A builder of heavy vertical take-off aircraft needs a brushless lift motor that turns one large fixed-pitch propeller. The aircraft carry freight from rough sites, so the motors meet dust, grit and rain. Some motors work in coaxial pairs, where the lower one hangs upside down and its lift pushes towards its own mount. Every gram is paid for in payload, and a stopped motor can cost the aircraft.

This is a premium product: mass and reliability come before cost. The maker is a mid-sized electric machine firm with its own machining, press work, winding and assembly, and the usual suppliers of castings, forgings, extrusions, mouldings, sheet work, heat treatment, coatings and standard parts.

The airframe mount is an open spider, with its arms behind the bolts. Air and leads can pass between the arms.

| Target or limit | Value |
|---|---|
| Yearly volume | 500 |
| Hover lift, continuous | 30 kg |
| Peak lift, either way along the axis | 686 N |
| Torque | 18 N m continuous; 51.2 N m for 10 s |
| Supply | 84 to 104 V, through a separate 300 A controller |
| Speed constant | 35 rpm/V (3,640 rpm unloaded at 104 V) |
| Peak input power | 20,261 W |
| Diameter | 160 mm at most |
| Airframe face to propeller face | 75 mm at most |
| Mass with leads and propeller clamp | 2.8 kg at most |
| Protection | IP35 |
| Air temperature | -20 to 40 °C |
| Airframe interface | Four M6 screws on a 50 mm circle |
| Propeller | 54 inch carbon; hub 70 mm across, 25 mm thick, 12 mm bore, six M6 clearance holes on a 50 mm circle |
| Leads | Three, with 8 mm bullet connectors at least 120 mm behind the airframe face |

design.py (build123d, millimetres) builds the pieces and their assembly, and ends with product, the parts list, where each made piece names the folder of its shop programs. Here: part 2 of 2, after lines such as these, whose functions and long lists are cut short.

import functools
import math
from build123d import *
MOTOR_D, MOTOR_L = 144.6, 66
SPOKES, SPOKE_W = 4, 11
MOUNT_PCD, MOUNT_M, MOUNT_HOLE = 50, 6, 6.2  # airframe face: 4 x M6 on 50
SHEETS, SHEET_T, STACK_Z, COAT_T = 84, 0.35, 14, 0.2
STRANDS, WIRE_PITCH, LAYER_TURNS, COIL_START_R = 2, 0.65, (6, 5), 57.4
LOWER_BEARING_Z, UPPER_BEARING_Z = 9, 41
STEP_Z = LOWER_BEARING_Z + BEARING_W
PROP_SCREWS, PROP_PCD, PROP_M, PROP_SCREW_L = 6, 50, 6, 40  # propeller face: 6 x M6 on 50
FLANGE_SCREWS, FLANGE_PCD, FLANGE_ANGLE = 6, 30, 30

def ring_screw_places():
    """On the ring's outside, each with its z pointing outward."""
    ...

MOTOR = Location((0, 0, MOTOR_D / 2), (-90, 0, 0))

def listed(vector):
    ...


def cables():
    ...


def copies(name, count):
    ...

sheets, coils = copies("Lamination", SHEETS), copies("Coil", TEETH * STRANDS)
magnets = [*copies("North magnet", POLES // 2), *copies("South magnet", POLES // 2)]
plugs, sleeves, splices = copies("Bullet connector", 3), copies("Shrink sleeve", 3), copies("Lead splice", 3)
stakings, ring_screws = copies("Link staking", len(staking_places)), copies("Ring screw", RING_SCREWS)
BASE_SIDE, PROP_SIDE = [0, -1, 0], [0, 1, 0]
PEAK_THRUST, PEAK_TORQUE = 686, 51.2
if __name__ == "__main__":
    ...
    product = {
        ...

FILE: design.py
        "joins": [
            *[[a, b, "glue"] for a, b in zip(sheets, sheets[1:])],  # bonding varnish
            *[[sheet, "Stator carrier-1", "glue"] for sheet in (sheets[0], sheets[-3])],  # the whole bore is bonded
            *[["Core insulation-1", sheet, "glue"] for sheet in (sheets[0], sheets[-1])],  # baked onto every sheet
            *[[name, "Core insulation-1", "glue"] for name in coils],  # impregnating varnish
            *[[name, "Stator carrier-1", "glue"] for name in stakings],
            *[["Grommet-1", "Base cover-1", how] for how in ("snap", "glue")],  # bedded in neutral-curing (alkoxy) RTV silicone, which spares the copper
            *[[name, "Grommet-1", "press"] for name in splices],
            *[[a, b, "press"] for a, b in zip(sleeves, plugs)],  # shrunk on by heat
            ["Mesh-1", "Base cover-1", "glue"],
            ["Bearing outer ring-1", "Stator carrier-1", "press"],  # in the heated carrier, with retaining compound
            ["Circlip-1", "Stator carrier-1", "snap"],
            ["Shaft-1", "Rotor cap-1", "press"],
            ["Rotor ring-1", "Rotor cap-1", "press"],  # shrunk on with retaining compound
            *[[name, seat, "glue"] for name in magnets for seat in ("Rotor ring-1", "Rotor cap-1")],  # 180 C epoxy
            ["Balance compound-1", "Rotor cap-1", "glue"],
            # Thread locker on every screw
            *[[name, "Stator carrier-1", "glue"] for name in copies("Cover screw", SPOKES)],
            *[[name, "Shaft-1", "glue"] for name in copies("Retainer screw", 2)],
            *[[name, "Rotor cap-1", "glue"] for name in (*ring_screws, *copies("Flange screw", FLANGE_SCREWS), *copies("Propeller screw", PROP_SCREWS))],
        ],
        "joints": [{"name": "rotor", "type": "hinge", "on": "stator", "moves": "rotor", "at": listed((MOTOR * Pos(0, 0, (STEP_Z + UPPER_BEARING_Z) / 2)).position), "axis": PROP_SIDE}],
        "drives": [{"joint": "rotor", "by": [sheets[SHEETS // 2], magnets[0]], "rated": 18, "peak": PEAK_TORQUE, "speed": 3640 * 6, "brake": False}],
        "tools": [{"on": "Rotor cap-1", "at": listed((MOTOR * Pos(0, 0, MOTOR_L)).position), "payload_kg": 30}],  # lift in hover, along the axis
        # Supply: one rail, the aircraft's 24-cell pack, 84 to 104 V, through its separate 300 A controller, which arms, limits and stops the motor.
        # Motor: 66 A continuous, 211 A for 10 s. Each 6 mm2 lead runs from its bullet connector to a splice, where four paths meet it.
        # A path of two wires carries 19 A, and 61 A at peak, in its coils and its links alike; a flat link's d is its thickness.
        # There is no brake, encoder, sensor or separate fan.
        "cables": cables(),
        "order": [
            {"put": ["Stator carrier-1"]},
            {"group": "wound core", "steps": [
                {"put": sheets[:1]},
                *[{"put": [sheet], "from": PROP_SIDE, "travel": 5} for sheet in sheets[1:]],
                {"put": ["Core insulation-1"], "in_place": "poured"},  # sprayed on as powder and baked
                *[{"put": coils[k::STRANDS], "in_place": "wound"} for k in range(STRANDS)],  # both wires go on together
            ]},
            {"put": ["@wound core"], "from": PROP_SIDE, "travel": 45},
            # The links are sleeved, laid and staked once the core is seated, and then spliced to the leads.
            {"put": stakings, "in_place": "poured"},
            {"put": splices, "from": BASE_SIDE, "travel": 15},
            {"put": ["Bearing outer ring-1", "Bearing inner ring-1"], "from": BASE_SIDE, "travel": 20},
            {"put": ["Circlip-1"], "from": BASE_SIDE, "travel": 10},
            {"put": ["Spacer-1"], "from": PROP_SIDE, "travel": 35},
            {"put": ["Wave spring-1"], "from": PROP_SIDE, "travel": 15},
            {"put": ["O-ring-1"], "from": PROP_SIDE, "travel": 10},
            {"put": ["Bearing outer ring-2", "Bearing inner ring-2"], "from": PROP_SIDE, "travel": 15},
            {"group": "bell", "steps": [
                {"put": ["Rotor cap-1"]},
                {"put": ["Shaft-1"], "from": PROP_SIDE, "travel": 60},
                {"put": copies("Flange screw", FLANGE_SCREWS), "from": PROP_SIDE, "travel": 15},
                {"put": ["Rotor ring-1"], "from": BASE_SIDE, "travel": 40},
                *[{"put": [name], "from": listed(Plane(MOTOR * place).z_dir), "travel": 10} for name, place in zip(ring_screws, ring_screw_places())],
                {"put": magnets, "from": BASE_SIDE, "travel": 35},
                {"put": ["Balance compound-1"], "from": BASE_SIDE, "travel": 50},
            ]},
            {"put": ["@bell"], "from": PROP_SIDE, "travel": 45},
            {"put": ["Retainer-1"], "from": BASE_SIDE, "travel": 15},
            {"put": copies("Retainer screw", 2), "from": BASE_SIDE, "travel": 25},
            {"group": "screened cover", "steps": [
                {"put": ["Base cover-1"]},
                {"put": ["Mesh-1"], "from": PROP_SIDE, "travel": 15},
                {"put": ["Grommet-1"], "from": PROP_SIDE, "travel": 25},
            ]},
            {"put": ["@screened cover"], "from": BASE_SIDE, "travel": 20},
            {"put": copies("Cover screw", SPOKES), "from": BASE_SIDE, "travel": 15},
            {"put": plugs, "from": BASE_SIDE, "travel": 15},
            {"put": sleeves, "from": PROP_SIDE, "travel": 15},
            {"put": ["Locating pin-1"], "from": PROP_SIDE, "travel": 15},
            {"put": ["Propeller hub-1"], "from": PROP_SIDE, "travel": 35},
            {"put": ["Propeller plate-1"], "from": PROP_SIDE, "travel": 10},
            {"put": copies("Propeller screw", PROP_SCREWS), "from": PROP_SIDE, "travel": 45},
        ],
        "show": [{"move": {"rotor": 180}, "seconds": 2}, {"move": {"rotor": 1260}, "seconds": 3, "steady": True}, {"move": {"rotor": 1440}, "seconds": 1}],
        "carries": [{"on": ["Propeller plate-1"], "newtons": PEAK_THRUST, "way": PROP_SIDE}],
        "stands": False,
        "mounted": ["Base cover-1"],  # the airframe's four M6 screws pass through it into the carrier
        "part_of": "VTOL aircraft",
        "spec": {
            "size": [MOTOR_D, None, MOTOR_D],
            "grams": 2245 + 220,
            "volts": 104, "watts": 20261,
            "ip": 35,
            "mates": [["Stator carrier-1", f"PCD {MOUNT_PCD}"], ["Rotor cap-1", f"PCD {PROP_PCD}"]],
            "loads": [{"on": "Propeller plate-1", "newtons": PEAK_THRUST, "way": PROP_SIDE}, {"joint": "rotor", "newton_metres": PEAK_TORQUE}],
        },
    }
